**Kick-off: hospital delivery robot**

Ward staff spend hours carrying medicines and specimens. We need a waist-high, closed-cabinet robot that drives itself between pharmacy, laboratory and wards. Plan for 3,000 a year.

**Load**
- Two separately locked bays, each for a carrier box 300 mm wide, 340 mm deep and 240 mm high, 10 kg per bay.
- An open tray on top for papers and small parcels.
- Staff need a screen for operating it and a status display readable from behind. The ward notice, 272 × 643 mm, hangs on the back.

**Size and mass**
- With doors shut, at most 500 mm wide, 620 mm long and 1,250 mm high.
- At most 60 kg empty.

**Driving**
- 1 m/s on level floors.
- Climb a 1 in 8 ramp fully loaded, and hold there without power.
- Cross 10 mm sills, also from a standstill.
- Stay upright when pushed sideways or rearward with 75 N at 1 m height, empty.
- Detect obstacles within 250 mm of the floor over at least 240°. Stop on contact. Anyone standing beside it can stop it.

**Energy**
- 9 hours on a charge, recharged within 7 hours.
- It backs onto our existing docks: two level contacts, 79 and 114 mm above the floor, 29.4 V, 7 A.
- One technician can change the battery while the robot stands on its wheels.

**Doors**
- They open by themselves within 4 seconds.
- A closing door presses with at most 10 N at its free edge.
- An open door survives a 100 N knock on that edge.
- Authorised staff can open both bays when the power is dead.

**Hygiene**
- Indoor use, with daily wiping. A spill in a bay must not reach the electronics.

Processes and suppliers are open.

---

**Loads that size the robot**

I plan for 50 kg empty and 70 kg loaded, or 687 N. A 1 in 8 ramp pulls with 687 × 0.124 = 85 N. The dock's 29.4 V is the full charge of seven lithium-ion cells in series, so the robot runs on 25.2 V.

**1. Bays one above the other**

Side by side, two boxes need 600 mm against a limit of 500. One behind the other they need 680 mm against 620. I stack them 335 mm apart. Each bay is 286 mm high and 381 mm wide at its front. Across a 300 mm box, about 377 mm of depth remains with the doors shut.

**2. A gap for the scanner**

A scanner in the head looks over low obstacles, and one in the front cover sees about half a circle. I put it in a gap between base and cabinet, 182 to 210 mm above the floor. Four 25 mm posts carry the cabinet across it. The front pair, with the cable duct between them, hides about 45° each side of straight back, which leaves 270°. Two depth cameras, two ultrasonic sensors and a cliff sensor cover part of what one scan plane misses.

**3. Motors in the wheels**

Between a tyre's inner face and the battery there are 66 mm, and the wheel carrier takes 25 of them. A gearmotor in line with the axle finds no room, so I use 165 mm hub motors.

- Torque on the ramp: 85 × 0.0825 / 2 = 3.5 N·m each. Rated: 5 N·m; peak: 12.
- Speed: 833°/s gives 1.2 m/s.
- Brakes: spring-applied, 8 N·m each. 2 × 8 / 0.0825 = 194 N, 2.3 times the ramp's pull.

**4. Rockers keep the tyres on the floor**

With two drive wheels and four castors on a rigid base, the drive wheels hang about 11 mm in the air at the foot of the ramp. Sprung wheels would cure that, but their tyre load would not grow with the payload. Instead, each drive wheel shares a rocker with a rear castor.

The pivot lies 90 mm behind the axle and level with it, because the body would rear about this point. The tyre gets 49% of the rocker's load going forward and 32% in reverse. Rubber buffers stop the rocker at −6.1° and +5.1°; I estimate that ramps use 4.6°. A sprung plunger in its nose resists rearing, and a small shock absorber slows the body's return.

Carriers, pivot posts and front castor beams are A380 die castings with ribbed pockets. Each is needed 6,000 times a year, and only bores and threads are machined.

**5. Frame**

The lower chassis plate is 5 mm steel and the upper one 6 mm aluminium. Above the gap, a 6 mm plate carries four slotted 20 × 20 mm profiles. Bay floors, the ceiling and the head plate are 4 and 5 mm aluminium sheet. These plates are laser-cut, so hole patterns can change without a tool.

**6. Paired doors that give way**

One leaf across the 398 mm between hinges would swing with a radius of about 400 mm. With two leaves it is 245 mm each. Every leaf has its own worm gear motor: 1.5 N·m, 36°/s, so 100° takes 2.8 s.

A worm can't be pushed back, so a tolerance ring between motor and door shaft slips at 1 N·m. That is 1 / 0.245 = 4.1 N at the free edge. An aluminium rib at each end carries the leaf, and the upper one meets a fixed stop when open.

Spring-extended solenoid bolts lock the leaves. With no power, a key turns a cam that lifts both bolts of a bay, and a push on a leaf's hinge edge slips the ring.

**7. Covers and spills**

Covers and bay liners are moulded ABS with 3 mm walls, which the volume justifies. One shell wraps the rear and both sides, so no upright seam collects dirt there. Its sides spread 0.6° toward the doors to leave the mould.

Each bay floor has a gasketed hatch and a cove of sealant along the liner. Its front edge stands 1 mm past the skin, so a spill drips off outside.

**8. Battery, dock and wiring**

- Battery: 25.2 V × 40 Ah = 1,008 Wh. With a tenth kept back, nine hours allow 101 W; I estimate 89 W when rolling loaded.
- Charging: 40 / 7 = 5.7 h through two nickel-plated brass strips at the dock's heights.
- Battery change: with front cover and front stop off, the pack slides forward between the front castors. They must point fore and aft, which leaves 4 mm each side.
- Looms rise through a duct in the gap, then between liner and shell. Motor cables have slack for the rockers, and the head's leads have loops.
- The stop button opens two separate loops. Either one stops the wheels, then cuts the drive power and closes the brakes. A third contact cuts the door motors.

**Making**

- Die-cast, then drilled or reamed: wheel carriers, pivot posts, castor beams.
- Laser-cut: plates, door ribs, release bars. The battery bracket is also bent.
- Turned: neck posts, plungers, pivot pins (then ground).
- Injection-moulded: covers, liners, door leaves, tray, tail lens.
- Cut on steel-rule dies: foam, felt, rubber, notice cover sheet.
- Bought: hub motors, castors, battery, driver, computer, sensors, screens, door motors, solenoids, locks.

**Assembly**

1. Build each drive unit on the bench and screw it to the lower plate with the front castor beams.
2. Add bracket, power board, motor driver and battery; close with the upper plate, which brings scanner and neck posts.
3. Fit base covers, skirts, cap and duct.
4. Set on the cabinet frame with its belly, then the computer, both bays and the head plate.
5. Lower the body shell over the frame, seal the floors, and fit door drives, ribs and fascia.
6. Plug in the head while it hangs above its place, and screw it down.
7. Snap on the door leaves.

For service, the power board lifts out through the duct once the lower hatch and computer are off.

**Check against the brief**

None of the changes asked for below is in the model that follows yet, and all of them hold up its release.

- 3,000 a year: the chosen processes suit it, with 12,000 door leaves a year; assembly time has to be worked out.
- Boxes: met, 377 mm deep where 340 is asked, and 279 mm high under the bay lamp. 10 kg per bay: to be tested for sag over the lower doors.
- Tray, screen, rear display and notice: met; the tray is 60 mm deep.
- Size: met, 453 × 558 × 1,114 mm against 500 × 620 × 1,250, over the bay floors' edges, bumper and charging strips.
- Mass: 50 kg by estimate; to be weighed.
- Speed: met, 1.2 m/s against 1.
- Ramp: met on motor and brake torque; grip to be tested. Facing downhill the tyres carry least, and a friction of 0.6 may not be enough to hold it or to back it up the ramp. The rear castors and the base's rear must go 60 mm back, which lifts the tyres' share in reverse from 32% to 103 / 193 = 53%; rocker travel and grip then have to be worked out again.
- Sill from a standstill: missed. Loaded, with the centre of mass over the axle and the rockers' own weight left out, the front castors carry 242 N and need a push of 0.93 × 242 = 225 N. The tyres carry about 219 N and give at most 131 N at a friction of 0.6. I expect it to cross at about 0.4 m/s; to be tested. The front castors need larger wheels; their size and swing room, and whether the rear ones cross too, have to be worked out with the new tyre load.
- 75 N push: missed. Sideways, with the castors trailing, the outer wheels support it about 0.13 m from the middle, so 490 × 0.13 = 64 N tips it. Rearward I estimate 70 N, and about 50 N when the castors have swung forward. From about 50 N it already leans back onto its buffers. The small base costs this. With the rear castors moved, rearward becomes about 50 + 490 × 0.06 = 79 N, to be tested, at 618 mm length. Drive units and front castors must also stand 40 mm further out on each side: 490 × 0.17 = 83 N while the castors trail, with the base about 483 mm wide. Swung inward by their 22 mm trail, they support it less; the width has to be worked out for that position, and again if larger wheels draw the front castors inward.
- Obstacle view: missed. The scanner sees 270° at the height of the gap; obstacles lower than that are seen only ahead. Range sensors low on both sides must widen that view to 240°; their number and angles have to be worked out.
- Stop on contact: missed. The 30 mm foam bumper covers only the front, and its travel is enough only at about 0.3 m/s, to which the scanner holds the robot near obstacles. Contact strips must also line the sides and rear, no further back than the charging strips and within the 500 mm width, which leaves at most (500 − 483) / 2 = 8.5 mm a side; a push on the charging strips must stop the robot too, except at a dock. A stopping test must set the speeds in reverse and in turns.
- Stop button: met on the right, its head 1,060 mm high. From the left it lies 225 + 185 = 410 mm in, behind a console 54 mm taller; that side needs a second button, unless a reach test clears it.
- Nine hours: to be tested. Recharge: not shown. The 5.7 h, of 7 allowed, leave out the taper at the end, the charging diodes' drop and what the robot draws meanwhile; these have to be added up and tested. Dock heights: met, 79 and 114 mm.
- Battery change: met, once the front castors are turned fore and aft.
- Door time and edge force: met, 3.0 s of 4 with 0.2 s for the bolts, and 4.1 N of 10. Near the hinge the force is higher, 1 / 0.033 = 30 N at the leaf's edge; if a test shows pinching, the gap needs a guard.
- 100 N knock: to be tested. I estimate 125 MPa in the rib against a yield of 276, but the stop's M4 screw must stay tight.
- Opening without power: met. The key lifts the bolts 8 mm, they stand 4 mm in the ribs, and about 40 N on the hinge edge slips the ring. Separate locks: met, two bolts and a key lock per bay.
- Spills: to be tested. The upper floor's door bushes stand over the lower door motors and must get seals.
- Daily wiping: open. Some disinfectants crack ABS, polycarbonate and acrylic; the hospital must name its own, for a test on moulded parts.

Two moulding risks remain for the first shots: warp of body shell and liners, and sink marks over the display's bosses.

design.py (build123d, millimetres) builds the pieces and their assembly, and ends with product, the parts list, where each made piece names the folder of its shop programs. Its other words: bodies: what moves as one, the first standing still; joins: how the copies of a body hold; joints: a tree, each at 0 in the pose drawn; stops: copies that meet at the end of a range; followers: pushed along until they touch; rolls: how it runs on the floor; springs: their two ends; cables: drawn only; order: each copy with the way it comes from, and how far; show: about six seconds of the product at work; along: threaded on before the wire is fixed; pushed: stays until it is moved on; carries: the load of its use; yearly: how many are made in a year; spec: the ratings, loads, sizes and flows of such a product; drives: what moves each axis; tools: tool points with their payload. Part 1 of 5:

FILE: design.py
"""Hospital delivery robot: a differential-drive base on two rockers, two bays with powered doors, and a head with tray and displays."""
import math
from functools import cache

from build123d import *


def polar(radius, angle):
    return Vector(radius, 0).rotate(Axis.Z, angle)


def lean(depth, angle):
    """How far a face at that angle strays over its depth."""
    return depth * math.tan(math.radians(angle))


def paired(*points):
    """Each point on the left and on the right."""
    return [(side * x, *rest) for x, *rest in points for side in SIDES]


def crossing(a, to_a, b, to_b):
    """The point that lies to_a from a and to_b from b, left of the way from a to b."""
    span = b - a
    turn = math.degrees(math.acos((to_a ** 2 + span.length ** 2 - to_b ** 2) / (2 * to_a * span.length)))
    return a + span.normalized().rotate(Axis.Z, turn) * to_a


def on_walls(*spots):
    """Places on the left and on the right whose x axis points inward; each spot is a point on the right wall and the angle at which it looks out."""
    return [Pos(side * at.X, at.Y) * Rot(0, 0, 90 + side * (90 + angle)) for at, angle in spots for side in SIDES]


def side_wall(y, inset=0):
    """The point of the body's right side at y, or so far inside it, and the angle at which it looks out."""
    return Vector(SIDE_START.X + lean(y - SIDE_START.Y, SIDE_DRAFT) - inset, y), -SIDE_DRAFT


def inward(places, reach):
    """In plan, the points that lie reach inside such places."""
    return [tuple((place * Pos(reach, 0)).position)[:2] for place in places]


def level(z):
    return Plane.XY.offset(z)


def facing_rear(y):
    """The upright plane at y, drawn in x and z; its normal points to the rear."""
    return Plane.XZ.offset(-y)


def aimed(at, way, x_dir=None):
    """A place whose z axis points along way."""
    return Plane(origin=at, z_dir=way, x_dir=x_dir).location


def grid(x, y, centre=(0, 0)):
    """The four corners of a hole pattern."""
    return [(centre[0] + i * x / 2, centre[1] + j * y / 2) for j in SIDES for i in SIDES]


# ---------------------------------------------------------------- sizes

# The rear looks toward -y, and the wheels' axle lies over y = 0.
SIDES, HANDS = (-1, 1), ("left", "right")
UP = (Align.CENTER, Align.CENTER, Align.MIN)
DOWN = (Align.CENTER, Align.CENTER, Align.MAX)
FAR = 600  # past every edge of a cover
WALL = 3  # of all covers
SEAM = 0.6  # gap between neighbouring covers
BOND = 0.1  # glue line
PLAY = 0.4  # round what is pushed into a cover
LEAD = 0.5  # lead-in chamfer
RUN_PLAY, BUSH_FLANGE = 0.04, 1  # of a machined shaft; of the plain bushes
CLEAR = {2.9: 3.4, 3: 3.4, 4: 4.5, 4.2: 4.8, 5: 5.5, 6: 6.6, 16: 16.5}  # clearance hole for each thread
PILOT = {2.9: 2.3, 4.2: 3.3, 4: 5, 5: 6}  # for thread-forming screws, and for inserts M4 and M5
INSERTS, PILOT_DEEP = (4, 5), 8.5
BOSS = {2.9: 6.5, 4.2: 9, 4: 10, 5: 11}
DRAFT = 0.6  # of the mouldings
FIN_T, FIN_H, ROOT_R = 1.8, 6, WALL / 2  # ribs behind the covers, and inside corners
LAP, LAP_PLAY = 4, 0.2  # at a seam, the inner half of one wall runs on behind the outer half of the next
LIP, REBATE = (WALL + LAP_PLAY) / 2, (WALL - LAP_PLAY) / 2
LUG_W, LUG_WEB, LUG_HOLE, LUG_INSERT_L = 16, 2.4, 17, 8  # screw lugs that are moulded onto the covers
SINK = {3: 6.8, 4: 9, 6: 13.5}  # for ISO 10642
WASHERS = {4: (4.1, 7.6, 0.9), 5: (5.3, 10, 1)}  # DIN 127, ISO 7089: bore, outside, thickness
PIVOT_WASHER = (6.4, 25, 1.5)
ANGLE, ANGLE_T, ANGLE_SCREW = 30, 3, 19  # steel angle; its screws from the corner
CLINCH_HOLE, CLINCH_SHANK, CLINCH_D, CLINCH_H = 5.4, 0.9, 7.9, 2  # self-clinching nut M4

# Base skin
BASE_REAR, BASE_FRONT = -241, 280
BASE_REAR_R, BASE_FRONT_R, BASE_SIDE_R = 112, 100, 1000
BASE_REAR_CORNER = Vector(80, BASE_REAR + BASE_REAR_R)
BASE_FRONT_CORNER = Vector(72, BASE_FRONT - BASE_FRONT_R)
BASE_SIDE_CENTRE = crossing(BASE_REAR_CORNER, BASE_SIDE_R - BASE_REAR_R, BASE_FRONT_CORNER, BASE_SIDE_R - BASE_FRONT_R)
COVER_FOOT, COVER_TOP, CAP_TOP = 34, 158, 182
COVER_ROWS = [(COVER_FOOT - 2, 0), (64, 0.7), (96, 1.6), (128, 3.7), (COVER_TOP + 2, 8.5)]  # height, inset
COVER_SPLIT, SPLIT_LEAN = 60, 4  # between the rear and the front cover
CAP_INSET, CAP_SLOPE, CAP_EDGE_R = 8, 32, 6
CAP_LIP_INSET = 11.8  # its lip stands inside the covers' upper edge
SKIRT_FOOT, SKIRT_TOP, SKIRT_PROUD, SKIRT_END = 22, 56, 4, -166
RAIL_FOOT, RAIL_PROUD, SKIRT_FLANGE, SKIRT_EDGE_R = 26, 2.5, 26, 2  # the low strip along the sides
STRIP_L, STRIP_W, STRIP_T, STRIP_R = 150, 10, 12, 4
STRIP_Z = (79, 114)
STRIP_BACK, STRIP_SCREW_X, STRIP_THREAD = -236, 50, 7.5
PAD_FACE, PAD_Z, PAD_FOOT_R = -244, 100, 6
PAD_ROWS = [(0, 158, 58, 8), (0.6, 167, 65, 11), (2.2, 176, 71, 14), (5, 186, 77, 17), (10, 204, 86, 21)]  # depth, width, height, corner
LAMP_R, LAMP_NEUTRAL = 5, -215  # corners, and the y from which its edges are drafted
LAMP_EDGE = [(91, 148), (99, 137), (146, 137), (156, COVER_TOP + 3)]  # lower edge of a tail lens: x, z
MARKER_W, MARKER_H, MARKER_T, MARKER_X, MARKER_TAPE = 74, 22, 0.6, 60, BOND

# Body skin
HALF_W, REAR, FRONT, REAR_R, FRONT_R = 225, -232, 250, 90, 200
SIDE_DRAFT = DRAFT  # the sides spread toward the front, so that the body shell leaves its mould
SHELL_END, JAMB_R = 81, 60  # where the sides end and turn into the front corners
REAR_CORNER = Vector(133, REAR + REAR_R)
SIDE_START = REAR_CORNER + polar(REAR_R, -SIDE_DRAFT)
SIDE_END = Vector(SIDE_START.X + lean(SHELL_END - SIDE_START.Y, SIDE_DRAFT), SHELL_END)
JAMB_CORNER = SIDE_END - polar(JAMB_R, -SIDE_DRAFT)
JAMB_ANGLE = math.degrees(math.asin((JAMB_CORNER.Y - FRONT + FRONT_R) / (FRONT_R - JAMB_R)))
FRONT_CORNER = JAMB_CORNER - polar(FRONT_R - JAMB_R, JAMB_ANGLE)
BELLY_FOOT, BODY_FOOT, HEAD_FOOT, RIM = 210, 268, 916, 1054
SHELL_FOOT = BODY_FOOT + SEAM
BELLY_DRAFT, BELLY_R = 6, 16
FASCIA_START, DOOR_START = 9.2, 10.2  # degrees round the front corner
VENT_Y, VENT_Z, VENT_HOLE = -52, (533, 865), 3
VENT_RINGS = [(22.5, 22), (16.5, 16)]  # radius, holes
POSTER_W, POSTER_T, POSTER_FOOT, POSTER_TOP = 272, 1, 286, 929
POSTER_SCREW_X, POSTER_SCREW_Z = 78, (294, 923)
BATTEN_L, BATTEN_W, BATTEN_T = 200, 11, 2
TAPE_W, TAPE_T = 24, 0.2  # along the poster sheet's long edges

# Head skin
RIM_R, BROW_Y, BROW_R, BROW_SLOPE = 20, 28, 60, 25
TRAY_INSET, TRAY_LEDGE, TRAY_FRONT, TRAY_EDGE_R, TRAY_DRAFT = 19, 5, -72, 3.5, 1.5
TRAY_FLOOR, TRAY_CORNER_R, TRAY_FLOOR_R = 994, 26, 10
DECK_FRONT = 14
NOTCH_LINING = 2.5
NOTCH = [(-174, RIM + 3), (-150, 1041), (-98, 1041), (-86, RIM + 3)]  # in each side of the rim: y, z
CONSOLE_W, CONSOLE_BACK, CONSOLE_TOP, CONSOLE_CREST = 296, -50, 1114, 12
CONSOLE_LEAN, CONSOLE_DRAFT, SCREEN_SLOPE = 11, 8, 40
CONSOLE_CORNER_R, CONSOLE_EDGE_R, CONSOLE_CREST_R, CONSOLE_FOOT_R = 36, 18, 40, 24
CONSOLE_SEAM = [(-FAR, 1108), (-28, 1108), (-10, 1105), (3, 1098), (DECK_FRONT - 2, 1084), (DECK_FRONT + 2, RIM - 24), (DECK_FRONT + 20, 800), (-FAR, 800)]  # between tray and console cap: y, z
HEAD_SEAM = [(-2, RIM + 20), (2, 1014), (SHELL_END - 2, 963), (SHELL_END + 8, 800), (-FAR, 800), (-FAR, RIM + 20)]  # between head shell and console cap: y, z
MIC_X, MIC_Z, MIC_HOLE = (65, 85), 1098, 3
DISPLAY_Z, DISPLAY_FACE = 1001, -246
BEZEL_W, BEZEL_H, BEZEL_R, BEZEL_T = 236, 75, 24, 2
PICTURE_W, PICTURE_H, PICTURE_R = 218, 53, 15
SWELL_CORNER, SWELL_REACH, SWELL_FLAT = (84, 985), (86, 55), 0.52  # the rise round the display: the centre of its lower corners (x, z), how far from there it dies out, and the flat share of that
SWELL_SHOULDER = 1.3  # how much fuller than the rim it rolls over at the top
SWELL_STEP, RIM_STEP = 4, 10  # between its sections: mm on the wall, degrees on the rim
LENS_X, LENS_Z, LENS_D, LENS_RECESS, LENS_DEEP, LENS_SEAT = 135, 956, 10, 34, 22, -224
SPEAKER_Y, AIR_Y, GRILLE_Z, GRILLE_HOLE, GRILLE_PITCH = -38, -98, 990, 2.6, 4
SPEAKER_PATCH, AIR_PATCH = 4, 2  # rings of holes
STOP_X, STOP_Y, STOP_SEAT = 185, -20, 1031
STOP_WELL = (33, 58, 3)  # a finger goes in before the button and a thumb behind it

# Chassis
LOWER_T, UPPER_T, UPPER_INSET, PLATE_INSET = 5, 6, 30, 4
LOWER_FOOT, UPPER_TOP = COVER_FOOT - LOWER_T, CAP_TOP - WALL
UPPER_FOOT = UPPER_TOP - UPPER_T
PROFILE, PROFILE_CORE, PROFILE_LIP, END_THREAD = 20, 5, 1.8, 16  # profile 20 x 20, slot 6
PROFILE_SLOT = [(10, 3.1), (8.2, 3.1), (8.2, 5.5), (6.6, 5.5), (4, 2.9)]
COVER_LUG_INSET, COVER_LUG_X, COVER_LUG_ANGLES, COVER_LUG_H = WALL + 0.3, 36, (-4, 8), 12
COVER_SIDE_LUGS = [(BASE_SIDE_CENTRE + polar(BASE_SIDE_R - COVER_LUG_INSET, angle), angle) for angle in COVER_LUG_ANGLES]
REAR_COVER_LUGS = on_walls((Vector(COVER_LUG_X, BASE_REAR + COVER_LUG_INSET), -90))
SKIRT_SCREWS, COVER_TONGUE = inward(on_walls(COVER_SIDE_LUGS[0]), LUG_HOLE), (-110, 0)  # between these y, the rear cover's sides stand in the groove between skirt and lower plate
FRONT_COVER_LUGS = on_walls((Vector(COVER_LUG_X, BASE_FRONT - COVER_LUG_INSET), 90), COVER_SIDE_LUGS[1])
REAR_COVER_SCREWS, FRONT_COVER_SCREWS = inward(REAR_COVER_LUGS, LUG_HOLE), inward(FRONT_COVER_LUGS, LUG_HOLE)
CAP_SCREWS = grid(140, 360, (0, 10))
NECK_Y, NECK_D = -40, 25
NECK_POSTS = grid(200, 180, (0, NECK_Y))
DUCT_BORE, DUCT_SEAT, DUCT_WALL = (140, 204, 12), 2, 3.5  # width, length and corner, which pass the power board; the plates' openings and the duct's outside lie so far round it
PASS_GAP = 1.5  # on the diameter, where a post passes a cover

# Drive wheels
WHEEL_D, WHEEL_W, WHEEL_CROWN, TRACK = 165, 44, 12, 316  # 6.5 inch hub motor
AXLE_Z, AXLE_D, AXLE_FLATS, AXLE_BORE = WHEEL_D / 2, 17, 15, 7
WHEEL_SLOT, BRAKE_SLOT = (48, 152), (30, 76)
DRUM_D, MAGNET_BORE, STATOR_D, STATOR_W, STATOR_TEETH, MAGNETS = 132, 116, 115, 22, 27, 30
HUB_WALL, HUB_BEARING_D, HUB_BEARING_W, HUB_BEARING_Z = 4, 35, 10, (-20, 8)  # bearings 6003
BRAKE_D, BRAKE_L, BRAKE_ARMATURE = 100, 14, 3
CLAMP_L, CLAMP_T, CLAMP_SCREW_Y = 54, 10, 17
CLAMP_FOOT = AXLE_Z - AXLE_FLATS / 2 - CLAMP_T

# Castors
REAR_CASTOR, FRONT_CASTOR = Vector(110, -155), Vector(100, 188)
CASTORS = paired(*[(at.X, at.Y) for at in (REAR_CASTOR, FRONT_CASTOR)])
CASTOR_H, CASTOR_D, CASTOR_W, CASTOR_TRAIL, CASTOR_SWING = 95, 75, 52, 22, 144
CASTOR_STEM, CASTOR_STEM_L, CASTOR_PITCH, CASTOR_THREAD = 10, 15, 1.5, 18
CASTOR_FLATS, CASTOR_COLLAR, CASTOR_RACE_D, CASTOR_RACE, CASTOR_PIN, CASTOR_BLADE = 22, 5, 36, 6, 8, 16

# Suspension. Each wheel carrier is a rocker for a drive wheel and a rear castor. The body would rear about its pivot, so this lies far back, level with the axle.
BAR_T, BAR_R, BAR_FILLET, BAR_END, BAR_TOP = 25, 4, 8, 17, 122  # of carriers and castor beams: thickness, outer and inner corners, end past the castor, top of the arm
PIVOT_Y, PIVOT_Z, PIVOT_BOSS, KEEL_W = -90, AXLE_Z, 28, 12
PIVOT_D, PIVOT_SEAT, PIVOT_PRESS, PIVOT_L = 16, 14, 0.03, BAR_T + 2 * BUSH_FLANGE + 0.2
PIVOT_BUSH = (PIVOT_D, 18, 12, 24)  # bore, seat H7, length, flange
CARRIER_X, CARRIER_ENDS, CARRIER_FOOT, CARRIER_PAD = REAR_CASTOR.X, (REAR_CASTOR.Y - BAR_END, 30), 76, 28
CARRIER_WAIST, NOSE_END, NOSE_TOP = 108, 60, 100
BUFFER_D, BUFFER_H, BUFFER_THREAD, BUFFER_GAPS = 20, 20, 6, (8, 10)  # the wheel drops through 6 degrees and rises through 5; the foot and the crest of a 1 in 8 ramp take 4.6
CARRIER_TOPS = [UPPER_FOOT - BUFFER_H - gap for gap in BUFFER_GAPS]
BUFFERS = paired(*[(CARRIER_X, y - end * CARRIER_PAD / 2) for y, end in zip(CARRIER_ENDS, SIDES)])
POST_X, POST_Y, POST_W, POST_SCREW = CARRIER_X - BAR_T - BUSH_FLANGE, -59, 50, 17
BEAM_Y, BEAM_W, BEAM_SCREW, BEAM_SHOULDER = 98, 38, 9, 150
POST_SCREWS = paired(*[(x, y + end * step) for x, y, step in ((POST_X, POST_Y, POST_SCREW), (FRONT_CASTOR.X, BEAM_Y, BEAM_SCREW)) for end in SIDES])
CAST_RIM, CAST_WEB, CAST_RIB, CAST_R, CAST_FLOOR_R, CAST_STOCK = 4.5, 4, 3, 3, 2, 0.3  # all three are die-cast: walls, pocket corners, stock in cored holes
CAST_DRAFT, POCKET_DRAFT, PIN_DRAFT, AXLE_PLAY = 1.5, 3, 1.5, 0.2
CARRIER_RIBS = [(-132, 115, 60, 90), (-50, 90, 40, 90)]  # y, z, length, angle
BEAM_RIBS = [(BEAM_Y, CASTOR_H + 2, BEAM_W, 0), (BEAM_Y + 17, 124, 60, 90), (150, 115, 60, 90)]
POST_RIBS = [(POST_Y, PIVOT_Z, POST_W, 0), (POST_Y, PIVOT_Z + 45, POST_W, 0)]
PLUNGER_Y, PLUNGER_D, PLUNGER_PLAY, PLUNGER_STROKE = 48, 12, 0.2, 17  # in the carrier's nose; it just touches the lower plate, and presses on it once the body rears
PLUNGER_HEAD, PLUNGER_HEAD_H, PLUNGER_CROWN, PLUNGER_SPIGOT, PLUNGER_TIP = 20, 6, 3, 14, 5
CLIP_GROOVE, CLIP_D, CLIP_T, CLIP_GROOVE_W = 9, 18.5, 1.1, 1.3  # DIN 6799
SPRING_WIRE, SPRING_D, SPRING_COILS, SPRING_FREE, SPRING_L = 1.6, 18, 7, 47, CARRIER_FOOT - COVER_FOOT - PLUNGER_HEAD_H
ANVIL_Y, ANVIL_Z, ANVIL_D = -74, PIVOT_Z + 45, 10  # a dowel in the pivot post, on which the shock absorber bears
ANVIL_PRESS = 0.02  # the seat of this ISO 2338 m6 dowel is reamed under size
DAMPER_D, DAMPER_PITCH, DAMPER_L, DAMPER_STROKE = 14, 1.5, 67, 12  # drawn at half stroke
DAMPER_ROD, DAMPER_CAP, DAMPER_CAP_L, DAMPER_NUT = 5, 12, 13.5, (19, 6)

# Battery and base electronics
BATTERY_W, BATTERY_L, BATTERY_H, BATTERY_Y = 140, 228, 86, 13
FOAM_T, FOAM_SQUEEZE = 6, 2
BATTERY_STOP_L, BATTERY_STOP_SCREWS = 56, paired((16, ANGLE_SCREW))
BATTERY_STOPS = [Pos(0, BATTERY_Y, COVER_FOOT) * Rot(0, 0, turn) * Pos(0, BATTERY_L / 2 + FOAM_T - FOAM_SQUEEZE) for turn in (180, 0)]
BATTERY_STOP_THREADS = [tuple((stop * Pos(hole)).position)[:2] for stop in BATTERY_STOPS for hole in BATTERY_STOP_SCREWS]
BRACKET_T, BRACKET_R, BRACKET_PLAY, BRACKET_L, BRACKET_END, BRACKET_DECK = 3, 3, 1, 86, 96, (132, 270)
BRACKET_Z, BRACKET_SCREWS = COVER_FOOT + BATTERY_H + BRACKET_PLAY, grid(176, 60)
BATTERY_FELT, FELT_T, FELT_Y = (20, 80), 1.5, 30  # strips on the bracket's legs and over its standoffs' heads, squeezed to its play
BOARD_T, BOARD_HOLE, BOARD_R, BOARD_STANDOFF, STANDOFF_D = 1.6, 3.2, 3, 10, 4.2
POWER_BOARD, POWER_BOARD_HOLES = (136, 140), grid(116, 128)
POWER_BOARD_AT = Vector(0, -50, BRACKET_Z + BOARD_STANDOFF)
POWER_SOCKETS = {  # plug, x, y, turn; on each board, neighbouring leads that could do harm if swapped have plugs that don't fit each other's sockets
    "battery": ("Power plug", -58, 46, -90), "drive": ("Power plug", 58, 46, -90), "charger": ("Charge plug", -33, -63, 0), "dock": ("Charge plug", 33, -63, 0),
    "left lamp": ("Small two-pin plug", -47, -63, 0), "right lamp": ("Small two-pin plug", 47, -63, 0), "left brake": ("Two-pin plug", -62, 21, 90), "right brake": ("Two-pin plug", 62, 21, 90),
    "buttons": ("Small five-pin plug", -16, -63, 0), "trunk": ("Four-pin plug", 0, -63, 0), "computer": ("Four-pin plug", 16, -63, 0),
    "left sonar": ("Small four-pin plug", -62, -27, 90), "right sonar": ("Small four-pin plug", 62, -27, 90), "cliff": ("Small four-pin plug", -62, -44, 90), "gauge": ("Small four-pin plug", 62, -44, 90),
    "driver": ("Small six-pin plug", 62, -10, 90), "bumper": ("Three-pin plug", 62, 7, 90), "stop loop 1": ("Small three-pin plug", -62, -14.5, 90), "stop loop 2": ("Small three-pin plug", -62, -4.5, 90)}
JST_SERIES = {"XH": (2.5, 4.9, 5.8, 10, 3), "PH": (2, 3.9, 4.5, 8, 2)}  # pitch, length past the outer pins, width, height, amperes
JST_PLUGS = {"Two-pin plug": ("XH", 2), "Three-pin plug": ("XH", 3), "Four-pin plug": ("XH", 4), "Eight-pin plug": ("XH", 8), "Small two-pin plug": ("PH", 2),
             "Small three-pin plug": ("PH", 3), "Small four-pin plug": ("PH", 4), "Small five-pin plug": ("PH", 5), "Small six-pin plug": ("PH", 6)}
PLUGS = {"Power plug": (15.5, 8, 22), "Charge plug": (10.2, 5.2, 16)}  # XT60, XT30
PLUGS |= {name: (JST_SERIES[series][0] * (ways - 1) + JST_SERIES[series][1], *JST_SERIES[series][2:4]) for name, (series, ways) in JST_PLUGS.items()}
HEAVY_PINS = {"Power plug": (7.2, 4.5), "Charge plug": (5, 1.8)}  # pitch, hole
DRIVER, DRIVER_Y, DRIVER_STANDOFF, DRIVER_HOLES = (104, 100, 27), 94, 6, grid(116, 80)
BRACKET_STANDOFFS = [(x, row + y - BATTERY_Y) for row, pattern in ((POWER_BOARD_AT.Y, POWER_BOARD_HOLES), (DRIVER_Y, DRIVER_HOLES)) for x, y in pattern]
EAR_T, EAR_EDGE = 2, 5  # fixing flanges of bought units
CONTACT_CARRIER, CONTACT_CARRIER_T = (170, 60), 4
STRIP_MID = sum(STRIP_Z) / 2
CARRIER_SCREW_X, STRIP_SCREWS = 70, grid(2 * STRIP_SCREW_X, STRIP_Z[1] - STRIP_Z[0])
STRIP_HOLES, TERMINALS = [(k * STRIP_SCREW_X, 0) for k in (-1, 0, 1)], [(0, z - STRIP_MID) for z in STRIP_Z]
TERMINAL_T, TERMINAL_L, TERMINAL_BARREL, TERMINAL_WINDOW = 0.8, 18, 5, (30, 12)
LAMP_PLUG_Y = -3
LAMP_BOARD, LAMP_SCREW_X, LAMP_SPOT = (50, 16), 20, (112, -206, 146)
LAMP_BOARDS = [aimed(at, (0, -1, 0), (1, 0, 0)) for at in paired(LAMP_SPOT)]
INLAY_FLANGE, INLAY_FLANGE_T = 7, 1.5  # by which lens and panels are bonded behind a cover
SERVICE_Y, SERVICE_Z, SERVICE_FACE, SERVICE_PANEL, SERVICE_PITCH = -118, 104, -186, -174, 26
SERVICE_COVER, SERVICE_COVER_T, SERVICE_POCKET, SERVICE_MAGNETS, FINGER_HOLE = (52, 58), 1, (30, 52), paired((20.5, 0)), 16
SERVICE_WINDOW = (SERVICE_COVER[0] + 2 * WALL, SERVICE_COVER[1] + 2 * WALL, 8)
SERVICE_AT = aimed((SERVICE_FACE, SERVICE_Y, SERVICE_Z), (-1, 0, 0), (0, -1, 0))
SERVICE_UNITS = [SERVICE_AT * Pos(0, end * SERVICE_PITCH / 2, SERVICE_FACE - SERVICE_PANEL) for end in SIDES]  # socket, breaker

# Sensors
SCANNER_Y, SCANNER_D, SCANNER_H, SCANNER_HOLE, SCANNER_SCREWS = 168, 62, 34, 66, grid(34, 34)
SCANNER_PLATE, SCANNER_PLATE_T, SCANNER_PLATE_SCREWS, SCANNER_LEAD_HOLE = (100, 64), 3, grid(84, 40), 18
DEPTH_CAMERA, DEPTH_SCREW_X, DEPTH_EAR = (50, 18, 22), 29.5, 15.5
DEPTH_POCKET, DEPTH_SUNK = (66, 34), 8  # its floor lies so far behind the camera's face
DEPTH_TILTS = (30, -25)  # the left one looks up for table tops, the right one down for stairs
DEPTH_CAMERAS = [Pos(side * 34.5, BASE_FRONT - 8, 116) * Rot(tilt, 0, 0) * aimed((0, 0, 0), (0, 1, 0), (1, 0, 0)) for side, tilt in zip(SIDES, DEPTH_TILTS)]
CLIFF_SENSOR = (0, -200)  # looks at the floor behind the rear castors
SONARS, SONAR_PANEL = paired((45, BASE_FRONT - 1.5, 80)), 4
SENSOR_WINDOW, SENSOR_AT = (146, 76, 8), aimed((0, BASE_FRONT, 101), (0, 1, 0), (1, 0, 0))
PANEL_THREAD, PANEL_THREAD_L, PANEL_FLANGE, PANEL_DEEP, PANEL_NUT_H = 16, 12, 20, 28, 2.5  # M16 x 1 panel units
BUMPER_FOOT, BUMPER_H, BUMPER_T, BUMPER_SIDE, BUMPER_START = 36, 24, 30, 3, 215
BUMPER_LEAD = aimed((0, BASE_FRONT, BUMPER_FOOT + BUMPER_H / 2), (0, 1, 0))

# Cabinet
CABINET_FOOT, CABINET_T, CABINET_INSET = 224, 6, 9
CABINET_TOP, NECK_L = CABINET_FOOT + CABINET_T, CABINET_FOOT - UPPER_TOP
DIMPLES, DIMPLE_D = grid(300, 150, (0, -15)), 16
NECK_HOLES = (NECK_POSTS, NECK_D + PASS_GAP)
CAP_HOLES = [NECK_HOLES, ([(0, SCANNER_Y)], SCANNER_HOLE), (CAP_SCREWS, CLEAR[4.2])]
BELLY_HOLES = [NECK_HOLES, (DIMPLES, CLEAR[4.2])]
COMPUTER, COMPUTER_Y, COMPUTER_HOLES = (160, 110, 26), 0, grid(172, 80)
FLOOR_T, CEILING_T, HEAD_PLATE_T, DECK_INSET, DECK_SHOULDER, BAY_PITCH = 4, 5, 5, 4, 57, 335
HATCH, HATCH_T, HATCH_OPENING, HATCH_R, HATCH_SCREW = (248, 228), 3, (220, 200), 14, 62  # over the duct and all four cabinet screws
HATCH_SCREWS = grid(2 * HATCH_SCREW, (HATCH[1] + HATCH_OPENING[1]) / 2) + grid((HATCH[0] + HATCH_OPENING[0]) / 2, 2 * HATCH_SCREW)
LEDGE_LAP, GASKET_T, SEALANT = 10, 1.2, 2.5  # the gasket is squeezed to 1, which lays the hatch flush
DRIP_EDGE, FLOOR_SEAL_W, FLOOR_SEAL_T, FLOOR_SEAL_GAP = 1, 8, 3, 2  # each floor runs out over the cover below it, on a strip of foam
CHANNEL_H, CHANNEL_W, CHANNEL_T, CHANNEL_SCREW = 40, 20, 4, 13  # the deck brackets
BAY_H = BAY_PITCH - CHANNEL_H - FLOOR_T - CEILING_T
FLOORS = [CABINET_TOP + CHANNEL_H + FLOOR_T + bay * BAY_PITCH for bay in range(2)]
CEILINGS = [floor + BAY_H for floor in FLOORS]
HEAD_PLATE_TOP = CEILINGS[1] + HEAD_PLATE_T
CEILING_TOPS = [CEILINGS[0] + CEILING_T, HEAD_PLATE_TOP]
FRAME_INSET, DECK_PLAY = 10, 1.5  # decks and liners pass each upright with this play, which a boss fills at the liner's screws
LINER_INSET, LINER_END, LINER_FLANGE_X, LINER_DRAFT, LINER_BOSS = FRAME_INSET + PROFILE + DECK_PLAY, 58, 220.5, 0.7, 12
LINER_X, LINER_H = HALF_W - LINER_INSET, BAY_H - SEAM
LINER_RINGS, LINER_VENT = [(21, 22), (15.5, 16)], VENT_Z[1] - FLOORS[1]
UPRIGHT_X, UPRIGHT_Y, UPRIGHT_L = LINER_X + DECK_PLAY + PROFILE / 2, (-125, 45), CEILINGS[1] - CABINET_TOP
UPRIGHTS = paired(*[(UPRIGHT_X, y) for y in UPRIGHT_Y])
DECK_SCREWS = paired(*[(UPRIGHT_X - PROFILE / 2 - CHANNEL_SCREW, y) for y in UPRIGHT_Y])
TONGUE_UP, TONGUE_DOWN, TONGUE_PITCH = 18, 8, 13  # pairs of ribs that reach down between the belly and an upright
TONGUE_X, SHELL_BANDS, SHELL_LUG_H = (40, 120), 10, 15  # tongues on the rear wall, and the number of its level ribs
SHELL_LUGS = on_walls(*[side_wall(y, WALL) for y in (-95, 12)]) + [Pos(0, REAR + WALL) * Rot(0, 0, 90)]
SHELL_SCREWS = inward(SHELL_LUGS, LUG_HOLE)
RISER_Y, RISER_X, RISER_NOTCH = -212, 47, (54, 36)  # where cables rise behind the liner
RISER_LANES = {"trunk": (26, 5), "bolt": (36, 4), "signal": (45, 4), "door": (56, 4), "stop": (66, 4)}  # on each side: x, cable
COMB, COMB_T, COMB_X, COMB_Y, COMB_GRIP = (64, 26), 3, 49, -207, 0.4
FAN_S, FAN_T, FAN_P, FAN_BORE, FAN_HOLE, FAN_HUB, FAN_BLADES = 50, 15, 40, 47.2, 4.3, 25, 7
FAN_LEAD, LEAD_HOLE, GROMMET_BORE, GROMMET_D, GROMMET_LIP, GROMMET_THROAT = (204.5, -15), 12, 8, 16, 2, 11
BAY_LAMP, BAY_LAMP_Y, BAY_LAMP_SCREW = (200, 16, 7), 60, 106
DOOR_BOARD, DOOR_BOARD_HOLES = (150, 100), grid(138, 88)
DOOR_BOARD_AT = Vector(0, -80, CEILINGS[1] + BOARD_STANDOFF)
DOOR_SOCKETS = {
    "door 1": ("Eight-pin plug", -45, -43, 0), "door 2": ("Eight-pin plug", 45, -43, 0), "door 3": ("Eight-pin plug", -45, 43, 0), "door 4": ("Eight-pin plug", 45, 43, 0),
    "trunk": ("Four-pin plug", 14, -43, 0), "screen": ("Four-pin plug", 18, 43, 0), "lamp 1": ("Two-pin plug", -18, -43, 0), "lamp 2": ("Two-pin plug", 0, 43, 0),
    "fan 1": ("Two-pin plug", 69, -7, 90), "fan 2": ("Two-pin plug", 69, 7, 90), "buttons": ("Small five-pin plug", -3, -43, 0),
    "stop contact 1": ("Small four-pin plug", -18, 43, 0), "stop contact 2": ("Small four-pin plug", 27, 10, 0), "stop contact 3": ("Three-pin plug", -8, 28, 0),
    "stop loop 1": ("Small three-pin plug", -28, -43, 0), "stop loop 2": ("Small three-pin plug", 27, -43, 0),
    "power button": ("Small two-pin plug", -69, -7, 90), "release button": ("Small two-pin plug", -69, 7, 90),
    "bolt 1": ("Two-pin plug", -69, -21, 90), "bolt 2": ("Two-pin plug", 69, -21, 90), "bolt 3": ("Two-pin plug", -69, 21, 90), "bolt 4": ("Two-pin plug", 69, 21, 90)}

# Doors
HINGE_ANGLE, DOOR_SWING, DOOR_GAP, DOOR_MEET = 18, 100, 3, 1.5
HINGE = FRONT_CORNER + polar(179, HINGE_ANGLE)
DOOR_H = BAY_H - 2 * DOOR_GAP
DOOR_RIB_T, RIB_W, RIB_ARM, RIB_TAB, RIB_PLAY = 8, 14, 16, 18, 0.3
RIB_HUB, RIB_SEAT, RIB_FILLET = 24, 23, 4  # the hub's radius, and its flat for the screw's head
RIB_FEET = (DOOR_GAP, DOOR_GAP + DOOR_H - DOOR_RIB_T)
LEAF_PULL, LEAF_EDGE_R, LEAF_FINS = 54, 1.2, 4  # the way, in degrees from x, in which a leaf leaves its mould and is pushed onto its ribs
HOOK_ANGLES, HOOK_W, HOOK_BARB, HOOK_NOSE = (34, 61, 80), 16, 0.8, 3
PEG_D, PEG_L = 3, RIB_W + HOOK_NOSE  # a leaf's peg enters each rib before the hooks bend, and keeps it from slipping off them
PEG_AT = aimed(FRONT_CORNER - HINGE + polar(FRONT_R - WALL - BOND, LEAF_PULL) + (0, 0, DOOR_RIB_T / 2), polar(1, LEAF_PULL))
SHAFT_AF, SHAFT_PIN, SHAFT_PIN_L, SHAFT_L, SHAFT_PASS = 13, 8, 5, BAY_H - BUSH_FLANGE - 1.5, 16
JOURNAL_D, JOURNAL_PLAY, JOURNAL_L, SHAFT_BORE, SHAFT_BORE_DEEP = 10, 0.08, 11, 6.2, 13
SHAFT_SCREW_Z = [foot + DOOR_RIB_T / 2 - BUSH_FLANGE for foot in RIB_FEET]
CLUTCH_D, CLUTCH_L, CLUTCH_DEEP, CLUTCH_STRIP, CLUTCH_GRIP, CLUTCH_WAVES = 7, 8, 10, 0.15, 0.04, 9  # a tolerance ring, which slips at 1 N m
DOOR_BUSH = (SHAFT_PIN, 10, 5.5, 15)
MAGNET_D, MAGNET_H, MAGNET_ANGLE = 6, 3, 235
MAGNET_AT = polar(48, MAGNET_ANGLE)  # from the hinge
OPEN_STOP = (4.3, 8, 10)  # bore, outside, length; the magnet's arm meets it
OPEN_STOP_AT = HINGE + Vector(46, -(RIB_ARM + OPEN_STOP[1]) / 2).rotate(Axis.Z, MAGNET_ANGLE - DOOR_SWING)
OPEN_STOPS = paired((OPEN_STOP_AT.X, OPEN_STOP_AT.Y))
SWITCH_D, SWITCH_L = 8, 13
DOOR_SWITCHES = [(side * at.X, at.Y) for side in SIDES for at in (HINGE + MAGNET_AT.rotate(Axis.Z, -turn) for turn in (0, DOOR_SWING))]
GEARBOX, GEARBOX_END, GEARBOX_HOLES, GEARBOX_THREAD, GEARBOX_BOSS = (46, 32, 25), 14.5, grid(33, 18, (-8.5, 0)), 5, 10
MOTOR_D, MOTOR_L, ENCODER_L, MOTOR_SHAFT, MOTOR_OUT = 24.4, 31, 12, 6, 14
MOTOR_TAIL = GEARBOX_END - GEARBOX[0] - MOTOR_L - ENCODER_L
DOOR_MOTORS = [Pos(side * HINGE.X, HINGE.Y) * Rot(0, 0, 90 - side * (90 - HINGE_ANGLE)) * Rot(180, 0, 0) for side in SIDES]
BEARING_T, BEARING_EAR, BEARING_EARS = 8, 12, [(8, side * 22) for side in SIDES]
BEARING_SCREWS = [tuple((motor * Pos(hole)).position)[:2] for motor in DOOR_MOTORS for hole in BEARING_EARS]
BOLT_ANGLE, BOLT_D, BOLT_L, BOLT_OUT, BOLT_STROKE, BOLT_EYE, BOLT_TAIL, BOLT_TAIL_L = 72, 6, 25, 12, 8, 8, 3, 7
BOLT_AT = FRONT_CORNER + polar(156, BOLT_ANGLE)
BOLTS = paired((BOLT_AT.X, BOLT_AT.Y))
SOLENOID_D, SOLENOID_H, SOLENOID_THREAD, SOLENOID_HOLES = 25, 24, 8, paired((9, 0))
SOLENOID_SCREWS = [(x + aside, y) for x, y in BOLTS for aside, _ in SOLENOID_HOLES]
RELEASE_W, RELEASE_T, CAM_R = 12, 2, 9  # a key turns the cam, whose bar lifts both bolts of a bay
LOCK_Y, LOCK_L, LOCK_FACE, LOCK_PLUG, LOCK_SQUARE, LOCK_TURN, CAM_THREAD = FRONT - 6.5, 44, 2.5, 11, 6, 90, 8
LOCK_END = 0.2 - LOCK_L - RELEASE_T  # the square ends inside the cam, so that the screw clamps it
LOCK_FLATS, LOCK_PLAY = 13.5, 0.2  # the double-D of a 16 mm cam lock
LOCK_Z, LOCK_BRACKET_L, LOCK_BRACKET_SCREWS = SOLENOID_H - CAM_R, 40, paired((14, ANGLE_SCREW))
LOCK_THREADS = [(x, LOCK_Y - y) for x, y in LOCK_BRACKET_SCREWS]
FASCIA_LAP, FASCIA_FLANGE, FLANGE_START = 1, 26, 38
FASCIA_SCREWS = paired(*[tuple(FRONT_CORNER + polar(176, angle))[:2] for angle in (48, 88)])
DOOR_STOP = (40, 12, 10)

# Inside the head
HEAD_EDGE, CAP_EDGE = HEAD_FOOT + SEAM, CEILINGS[1]
INSERT_D, INSERT_L = PILOT[5], 6
FOOT_REACH, FOOT_TOP, FOOT_ROOT, FOOT_LUG_X, FOOT_LUG_Y = 44, 940, 18, 125, 44  # four feet stand on the head plate
TRAY_BOSS_FOOT, TRAY_LUG_REACH, TRAY_LUG_ROOT, TRAY_LUG_Y = 979, 38, 26, (-138, -88)  # four lugs carry the tray
TRAY_LUGS = on_walls(*[side_wall(y, WALL) for y in TRAY_LUG_Y])
FOOT_LUGS = on_walls((Vector(FOOT_LUG_X, REAR + WALL), -90), side_wall(FOOT_LUG_Y, WALL))
STOP_REST, STOP_LEG_D = on_walls(side_wall(STOP_Y + 19, WALL))[1], 12  # a fifth lug, and a leg under the stop button's well, take a blow on the button
HEAD_FEET, TRAY_SCREWS, CAP_FEET = inward(FOOT_LUGS, FOOT_REACH), inward(TRAY_LUGS, TRAY_LUG_REACH), paired((60, 218))
HEAD_FOOT_HOLE = 5.2  # for M4, with room for the shell's shrinkage
CONSOLE_SCREWS, CONSOLE_BOSS_FOOT = paired((159, DECK_FRONT - 5.5)), 1036
HANGER, HANGER_Y, HANGER_T = (10, 15), DECK_FRONT - 3, 4
DISPLAY, DISPLAY_SCREWS = (232, 64, 13), grid(246, 30)  # 8.8 inch, 1920 x 480
REAR_CAMERA, REAR_CAMERA_SEAT, REAR_CAMERA_SCREW = (18, 16, 8), -218, 13
REAR_CAMERA_AT = aimed((LENS_X, REAR_CAMERA_SEAT, LENS_Z), (0, -1, 0), (1, 0, 0))
SPEAKER_W, SPEAKER_DEEP = 40, 18
SCREEN, SCREEN_GLASS = (224, 140, 22), (244, 160, 1.8, 10)  # 10.1 inch
SCREEN_AT = Pos(0, CONSOLE_CREST, CONSOLE_TOP) * Rot(-SCREEN_SLOPE, 0, 0) * Pos(0, 98)
MIC_AT = Pos(0, CONSOLE_BACK, RIM) * Rot(90 - CONSOLE_LEAN, 0, 0) * Pos(0, (MIC_Z - RIM) / math.cos(math.radians(CONSOLE_LEAN)))
MIC_BAR, ANTENNA = (184, 12, 4), (50, 14, 2)
STOP_HEAD, STOP_HEAD_H, STOP_RISE, STOP_COLLAR, STOP_TRAVEL = 30, 14, 29, 9, 4
STOP_STEM, STOP_FLUTES = 10, 12
BUTTONS = [Pos(0, BROW_Y, RIM) * Rot(-BROW_SLOPE, 0, 0) * Pos(at) for at in paired((183, 48))]  # power, brake release
CONSOLE_HOLES = [*BUTTONS, aimed((0, FRONT, HEAD_PLATE_TOP + LOCK_Z), (0, 1, 0))]
ANTENNA_Y, ANTENNA_Z = 4, 940

# Sockets on bought units, each by the middle of its mouth and the way that it looks
SOCKET = (14, 8, 4)
REARWARD = (0, -1, 0)
BATTERY_SOCKET, GAUGE_SOCKET = paired((40, BATTERY_L / 2 + SOCKET[2], 66))
DRIVER_SOCKETS = {**{name: ((x, -DRIVER[1] / 2 - SOCKET[2], 14), REARWARD) for name, x in (("bus", -14), ("inputs", 14), ("supply", 38))},
                  **{side: ((side * (DRIVER[0] / 2 + SOCKET[2]), 0, 14), (side, 0, 0)) for side in SIDES}}
COMPUTER_SOCKETS = {name: ((x, -COMPUTER[1] / 2 - SOCKET[2], 14), REARWARD) for name, x in (("left camera", -45), ("bus", -27), ("scanner", -9), ("supply", 9), ("right camera", 27), ("screen", RISER_LANES["signal"][0]))}
SCREEN_SOCKETS = {name: (20 * (k - 4), -20, -SCREEN[2] - SOCKET[2]) for k, name in enumerate(
    ("left antenna", "left speaker", "microphones", "display", "door board", "computer", "camera", "right speaker", "right antenna"))}
DISPLAY_SOCKET = (-20, -DISPLAY[1] / 2)

# Heights at which the looms run
BASE_LOOM, HEAVY_LOOM, BELLY_LOOM, HEAD_LOOM = 162, 168, CABINET_TOP + 14, 940
DUCT_LANE = -132  # where they rise, behind the power board
CABLE_BEND = 3.2  # radius, in diameters


# ---------------------------------------------------------------- outlines and skins

def base_plan(inset=0):
    """Outline of the base: flat ends, round corners, and bowed sides tangent to them."""
    start, end = (BASE_SIDE_CENTRE + (corner - BASE_SIDE_CENTRE).normalized() * (BASE_SIDE_R - inset) for corner in (BASE_REAR_CORNER, BASE_FRONT_CORNER))
    rear, front = (BASE_REAR_CORNER.X, BASE_REAR + inset), (BASE_FRONT_CORNER.X, BASE_FRONT - inset)
    with BuildSketch() as plan:
        with BuildLine():
            RadiusArc(rear, start, inset - BASE_REAR_R)
            RadiusArc(start, end, inset - BASE_SIDE_R)
            RadiusArc(end, front, inset - BASE_FRONT_R)
            mirror(about=Plane.YZ)
            Line(*paired(rear))
            Line(*paired(front))
        make_face()
    return plan.sketch


def body_plan(inset=0):
    """Outline of belly, body and head."""
    rear, front = (REAR_CORNER.X, REAR + inset), (FRONT_CORNER.X, FRONT - inset)
    start, end = (at - polar(inset, -SIDE_DRAFT) for at in (SIDE_START, SIDE_END))
    jamb = JAMB_CORNER + polar(JAMB_R - inset, JAMB_ANGLE)
    with BuildSketch() as plan:
        with BuildLine():
            RadiusArc(rear, start, inset - REAR_R)
            Line(start, end)
            RadiusArc(end, jamb, inset - JAMB_R)
            RadiusArc(jamb, front, inset - FRONT_R)
            mirror(about=Plane.YZ)
            Line(*paired(rear))
            Line(*paired(front))
        make_face()
    return plan.sketch


def duct_plan(grow=0):
    """Outline of the duct's bore, or by grow outside it."""
    width, length, corner = DUCT_BORE
    with BuildSketch() as plan, Locations((0, NECK_Y)):
        RectangleRounded(width + 2 * grow, length + 2 * grow, corner + grow)
    return plan.sketch


def duct_pass():
    """The opening by which the duct passes a cover."""
    return duct_plan(DUCT_WALL + PASS_GAP / 2)


def slab(plan, foot, top):
    """A plan raised from one height to another."""
    with BuildPart() as raised:
        with BuildSketch(level(foot)):
            add(plan)
        extrude(amount=top - foot, dir=(0, 0, 1))
    return raised.part


def tapered(plan, foot, top, angle=DRAFT, neutral=None):
    """A plan at the height top, or at neutral, narrowing down to foot."""
    with BuildPart() as plug:
        add(slab(plan, foot, top))
        draft(plug.faces().filter_by(Axis.Z, reverse=True), level(top if neutral is None else neutral), -angle)
    return plug.part


def parted(plan, foot, parting, top, angle=DRAFT):
    """A plan at a mould's parting, narrowing both ways from there."""
    with BuildPart() as plug:
        add([tapered(plan, foot, parting, angle), tapered(plan, parting, top, -angle, parting)])
    return plug.part


def across(profile, grow=0):
    """A side profile (y, z) run through the whole width."""
    with BuildPart() as prism:
        with BuildSketch(Plane.YZ):
            with BuildLine():
                Polyline(*profile, close=True)
            make_face()
            if grow:
                offset(amount=grow, kind=Kind.INTERSECTION)
        extrude(amount=FAR, both=True)
    return prism.part


@cache
def base_skin(inset=0):
    """The base's white flank as a solid."""
    with BuildPart() as skin:
        loft([level(z) * base_plan(tuck + inset) for z, tuck in COVER_ROWS])
    return skin.part

@cache
def dock_skin(inset=0):
    """The flank with the raised pad for the charging strips."""
    with BuildPart() as pad:
        for depth, width, height, corner in PAD_ROWS:
            with BuildSketch(facing_rear(PAD_FACE + depth + inset)):
                with Locations((0, PAD_Z)):
                    RectangleRounded(width - inset / 2, height - inset / 2, corner)
        loft()
    with BuildPart() as skin:
        add([pad.part, base_skin(inset)])
        fillet(new_edges(pad.part, base_skin(inset), combined=skin.part), PAD_FOOT_R + inset)
    return skin.part


@cache
def cap_skin(inset=0):
    """The black cap as a solid."""
    foot = COVER_TOP + SEAM
    with BuildPart() as skin:
        add(tapered(base_plan(CAP_INSET + inset / math.cos(math.radians(CAP_SLOPE))), foot, CAP_TOP - inset, -CAP_SLOPE, foot))
        fillet(skin.faces().sort_by(Axis.Z)[-1].edges(), CAP_EDGE_R - inset)
    return skin.part


@cache
def belly_skin(inset=0):
    """The belly as a solid, with four dimples that reach up to the cabinet plate."""
    with BuildPart() as skin:
        add(tapered(body_plan(inset), BELLY_FOOT + inset, BODY_FOOT, BELLY_DRAFT))
        fillet(skin.faces().sort_by(Axis.Z)[0].edges(), BELLY_R - inset)
        height = CABINET_FOOT - WALL - BELLY_FOOT
        crown = DIMPLE_D / 2 + lean(inset, 22.5)
        with Locations(*[(x, y, BELLY_FOOT + inset) for x, y in DIMPLES]):
            Cone(crown + height, crown, height, align=UP, mode=Mode.SUBTRACT)
        rims = skin.edges().filter_by(GeomType.CIRCLE).filter_by(lambda rim: rim.is_closed).group_by(Axis.Z)
        fillet(rims[0] + rims[-1], 2 * WALL)
    return skin.part


@cache
def head_skin(inset=0):
    """The head as a solid: level over the tray, falling to the front, with a rolled rim."""
    with BuildPart() as skin:
        add(slab(body_plan(inset), HEAD_FOOT - 60, RIM))
        draft(skin.faces().filter_by(Axis.Z, reverse=True), level(HEAD_FOOT), DRAFT)  # the upright wall leans in for the mould
        brow = BROW_Y - inset * math.tan(math.radians(BROW_SLOPE / 2))
        with BuildSketch(Plane.YZ) as side:
            Polygon((-FAR, 0), (FAR, 0), (FAR, RIM - inset - (FAR - brow) * math.tan(math.radians(BROW_SLOPE))), (brow, RIM - inset), (-FAR, RIM - inset), align=None)
            fillet(side.vertices().sort_by_distance((brow, RIM))[0], BROW_R - inset)
        extrude(amount=FAR, both=True, mode=Mode.INTERSECT)
        fillet([edge for edge in skin.edges() if is_rim(edge)], RIM_R - inset)
    return skin.part


def is_rim(edge):
    """Whether an edge of the head lies where its top meets its wall."""
    middle = edge @ 0.5
    return edge.bounding_box().min.Z > HEAD_FOOT and (abs(middle.X) > 1 or not REAR + RIM_R < middle.Y < FRONT - RIM_R)


@cache
def console_skin(inset=0):
    """The console as a solid: a leaning back, a short crown and the screen's slope."""
    top, foot = CONSOLE_TOP - inset, HEAD_FOOT + 40
    back = CONSOLE_BACK + inset / math.cos(math.radians(CONSOLE_LEAN))
    crest = CONSOLE_CREST - inset * math.tan(math.radians(SCREEN_SLOPE / 2))
    rake, fall = lean(1, CONSOLE_LEAN), lean(1, SCREEN_SLOPE)
    with BuildPart() as skin:
        with BuildSketch(Plane.YZ):
            Polygon((back + (foot - RIM) * rake, foot), (FRONT, foot), (FRONT, top + 5), (back + (top + 5 - RIM) * rake, top + 5), align=None)
        extrude(amount=CONSOLE_W / 2 - inset, both=True)
        draft(skin.faces().filter_by(Axis.X), level(RIM), CONSOLE_DRAFT)
        fillet(skin.faces().sort_by(Axis.Y)[0].edges().filter_by(Axis.X, reverse=True), CONSOLE_CORNER_R - inset)
        with BuildSketch(Plane.YZ) as side:
            Polygon((-FAR, 0), (FAR, 0), (FAR, top - (FAR - crest) * fall), (crest, top), (-FAR, top), align=None)
            fillet(side.vertices().sort_by_distance((crest, top))[0], CONSOLE_CREST_R - inset)
        extrude(amount=FAR, both=True, mode=Mode.INTERSECT)
        toe = crest + (top - foot - 20) / fall
        split(bisect_by=facing_rear(toe))
        crown = [edge for edge in skin.edges() if edge.bounding_box().min.Z > foot + 1]
        fillet([edge for edge in crown if abs((edge @ 0.5).X) > 1] + [min(crown, key=lambda edge: (edge @ 0.5).Y)], CONSOLE_EDGE_R - inset)
    return skin.part


@cache
def crown_skin(inset=0):
    """Head and console, blended into each other."""
    with BuildPart() as skin:
        add(head_skin(inset))
        add(console_skin(inset))
        fillet(new_edges(head_skin(inset), console_skin(inset), combined=skin.part), CONSOLE_FOOT_R + inset)
    return skin.part


def lens_recess(wall=0):
    """The cone round the rear camera's lens, or with wall its back."""
    floor, mouth = LENS_D / 2 + 1 + wall / 2, LENS_RECESS / 2 + WALL + wall
    with BuildPart() as recess:
        with BuildSketch(Plane.XY.shift_origin((LENS_X, LENS_SEAT, 0)).offset(LENS_Z)):
            Polygon((0, wall), (0, -LENS_RECESS), (mouth + 1, -LENS_RECESS), (mouth, -LENS_DEEP), (floor, wall), align=None)
        revolve(axis=Axis((LENS_X, 0, LENS_Z), REARWARD))
    return recess.part


def swell_point(run, z, roll):
    """A point of the head shell's outside: run along the outline from the middle of the rear, at the height z on the wall, or by the angle roll further over the rim."""
    turn = min(max(abs(run) - REAR_CORNER.X, 0) / REAR_R, math.radians(90 - SIDE_DRAFT))
    past = abs(run) - REAR_CORNER.X - turn * REAR_R
    over = 1 - math.cos(math.radians(roll))
    wall = lean(z - HEAD_FOOT, DRAFT)
    at = REAR_CORNER + polar(REAR_R - wall - RIM_R * over, math.degrees(turn) - 90) + polar(past, math.degrees(turn))
    away = math.hypot(max(abs(run) - SWELL_CORNER[0], 0) / SWELL_REACH[0], max(SWELL_CORNER[1] - z, 0) / SWELL_REACH[1])
    share = math.cos(math.pi / 2 * min(max(away - SWELL_FLAT, 0) / (1 - SWELL_FLAT), 1)) ** 2
    rise = (REAR + wall - DISPLAY_FACE) * (1 - over ** SWELL_SHOULDER) + RIM_R * (over - over ** SWELL_SHOULDER)
    return Vector(math.copysign(at.X, run), at.Y - share * rise, z + RIM_R * math.sin(math.radians(roll)))


def swell_section(z, roll, inset):
    """One section of the head shell, by inset under its outside, and closed straight across the front."""
    def point(run):
        climb = (0, 0.1) if roll else (0.1, 0)
        along, up = (swell_point(run + a, z + b, roll + c) - swell_point(run - a, z - b, roll - c) for a, b, c in ((0.1, 0, 0), (0, *climb)))
        return swell_point(run, z, roll) - along.cross(up).normalized() * inset

    half = REAR_CORNER.X + REAR_R * math.radians(90 - SIDE_DRAFT)
    count = round(half / (2 * SWELL_STEP))
    rear = [point(half * k / count) for k in range(-count, count + 1)]
    left, right = (point(side * (half + FRONT)) for side in SIDES)
    return Wire([Edge.make_line(left, rear[0]), Edge.make_spline(rear, parameters=list(range(len(rear)))), Edge.make_line(rear[-1], right), Edge.make_line(right, left)])


@cache
def face_skin(inset=0):
    """The rear of the head as one lofted solid, so that the rise round the display melts into wall, corners and rim."""
    shoulder = RIM - RIM_R
    rows = [(z, 0) for z in range(shoulder, HEAD_PLATE_TOP - SWELL_STEP, -SWELL_STEP)][::-1] + [(shoulder, roll) for roll in range(RIM_STEP, 91, RIM_STEP)]
    with BuildPart() as skin:
        add(Solid.make_loft([swell_section(z, roll, inset) for z, roll in rows]))
    return skin.part


# ---------------------------------------------------------------- features that many pieces share

def holes(points, diameter):
    """Round holes in the sketch being drawn."""
    with Locations(*points):
        Circle(diameter / 2, mode=Mode.SUBTRACT)


def countersunk(points, thread, face, way=1):
    """Countersunk holes through the part being built, from its face at that height, which looks along z in that way."""
    with Locations(*[aimed((x, y, face), (0, 0, way)) for x, y in points]):
        CounterSinkHole(CLEAR[thread] / 2, SINK[thread] / 2, counter_sink_angle=90)


def behind(y, mode=Mode.INTERSECT):
    """Keeps, or takes away, what the sketch being drawn has to the rear of y."""
    with Locations((0, y)):
        Rectangle(2 * FAR, 2 * FAR, align=(Align.CENTER, Align.MAX), mode=mode)


def blind_hole(diameter, depth):
    """A drilled hole down from z = 0, with its point."""
    with BuildPart() as hole:
        Cylinder(diameter / 2, depth, align=DOWN)
        with Locations((0, 0, -depth)):
            Cone(0, diameter / 2, 0.3 * diameter, align=DOWN)
    return hole.part


def end_thread(diameter=6, pitch=1, depth=END_THREAD):
    """A blind thread down from z = 0, drilled three pitches deeper."""
    with BuildPart() as hole:
        add(blind_hole(diameter - pitch, depth + 3 * pitch))
        Cylinder(diameter / 2, depth, align=DOWN)
    return hole.part


def both_ends(length):
    return Locations(Rot(180, 0, 0), Pos(0, 0, length))


def bosses(places, screw, height, depth):
    """Bosses with pilot holes on the part being built; each stands below its place, which is the face that the screw enters."""
    with Locations(*places):
        Cone(BOSS[screw] / 2 + lean(height, DRAFT), BOSS[screw] / 2, height, align=DOWN)
        if screw in INSERTS:
            Cylinder(PILOT[screw] / 2, depth, align=DOWN, mode=Mode.SUBTRACT)
        else:
            Cone(PILOT[screw] / 2 - lean(depth / 2, DRAFT), PILOT[screw] / 2 + lean(depth / 2, DRAFT), depth, align=DOWN, mode=Mode.SUBTRACT)


def lug(reach, width, root, tip, hollow):
    """A web under z = 0 on two ribs, from a wall at x = 0 to a round end about x = reach. It is root deep at the wall and tip deep at its end, and open between the ribs up to x = hollow."""
    deep, back = max(root, tip) + 1, -LUG_W
    with BuildSketch() as plan:
        SlotCenterPoint(((reach + back) / 2, 0), (reach, 0), width)
    with BuildSketch() as gap, Locations((hollow, 0)):
        Rectangle(hollow - 2 * back, width - 2 * FIN_T, align=(Align.MAX, Align.CENTER))
    with BuildPart() as bracket:
        add(tapered(plan.sketch, -deep, 0))
        add(tapered(gap.sketch, -deep, -LUG_WEB, -DRAFT), mode=Mode.SUBTRACT)
        with BuildSketch(Plane.XZ):
            knee = reach + math.copysign(width / 2, root - tip)
            Polygon((back, 1), (back, -root), (WALL, -root), (knee, -tip), (reach + width, -tip), (reach + width, 1), align=None)
        extrude(amount=width, both=True, mode=Mode.INTERSECT)
    return bracket.part


def screw_lug(reach, root, screw):
    """A lug whose web takes a screw, with its ribs as gussets."""
    with BuildPart() as tab:
        add(lug(reach, LUG_W, root, LUG_WEB + 1, reach + LUG_W))
        with Locations((reach, 0)):
            Hole(CLEAR[screw] / 2)
    return tab.part


def insert_lug(reach, root, height):
    """A lug that ends in a boss, with the seat for an insert M4 in its foot."""
    with BuildPart() as foot:
        add(lug(reach, BOSS[4] + lean(height, DRAFT), root, height, reach - BOSS[4] / 2 + LEAD))
        with Locations((reach, 0, -height)):
            Cylinder(PILOT[4] / 2, LUG_INSERT_L, align=UP, mode=Mode.SUBTRACT)
            Cone(PILOT[4] / 2 - BOND, PILOT[4] / 2 - BOND - lean(height, DRAFT), height, align=UP, mode=Mode.SUBTRACT)
    return foot.part


def rooted(piece, places, skin):
    """Copies of a lug or rib, cut off inside the wall that they grow from."""
    with BuildPart() as lugs:
        add([place * piece for place in places])
        add(skin, mode=Mode.INTERSECT)
    return lugs.part


def bent_section(points, thickness, radius):
    """Section of a bent sheet, from its middle line."""
    with BuildSketch() as section:
        with BuildLine():
            FilletPolyline(*points, radius=radius + thickness / 2)
        trace(line_width=thickness)
    return section.sketch


def vent(rings):
    return [polar(radius, 360 * k / count) for radius, count in rings for k in range(count)]


def grille(rings):
    """Centres of a round patch of holes."""
    return vent([(k * GRILLE_PITCH, 6 * k or 1) for k in range(rings + 1)])


# ---------------------------------------------------------------- chassis

def castor_notches():
    """Room for each castor to swivel, opened to its corner, in the sketch being drawn."""
    for x, y in CASTORS:
        SlotCenterPoint((x + math.copysign(30, x), y + math.copysign(40, y)), (x, y), CASTOR_SWING, mode=Mode.SUBTRACT)


def make_lower_plate():
    with BuildPart() as plate:
        with BuildSketch():
            add(base_plan(PLATE_INSET))
            castor_notches()
            with Locations(*paired((TRACK / 2, 0))):
                RectangleRounded(*WHEEL_SLOT, WHEEL_CROWN + 4, mode=Mode.SUBTRACT)
            with Locations(*paired(((TRACK - WHEEL_W) / 2, 0))):
                RectangleRounded(*BRAKE_SLOT, BAR_R, mode=Mode.SUBTRACT)
            holes(POST_SCREWS, CLEAR[6])
            holes(REAR_COVER_SCREWS + FRONT_COVER_SCREWS, CLEAR[4.2])
            holes([(x, BATTERY_Y + y) for x, y in BRACKET_SCREWS], CLEAR[4])
            holes(BATTERY_STOP_THREADS, 5)
            holes(SKIRT_SCREWS, 4)
            holes([CLIFF_SENSOR], CLEAR[16])
        extrude(amount=LOWER_T)
    return plate.part
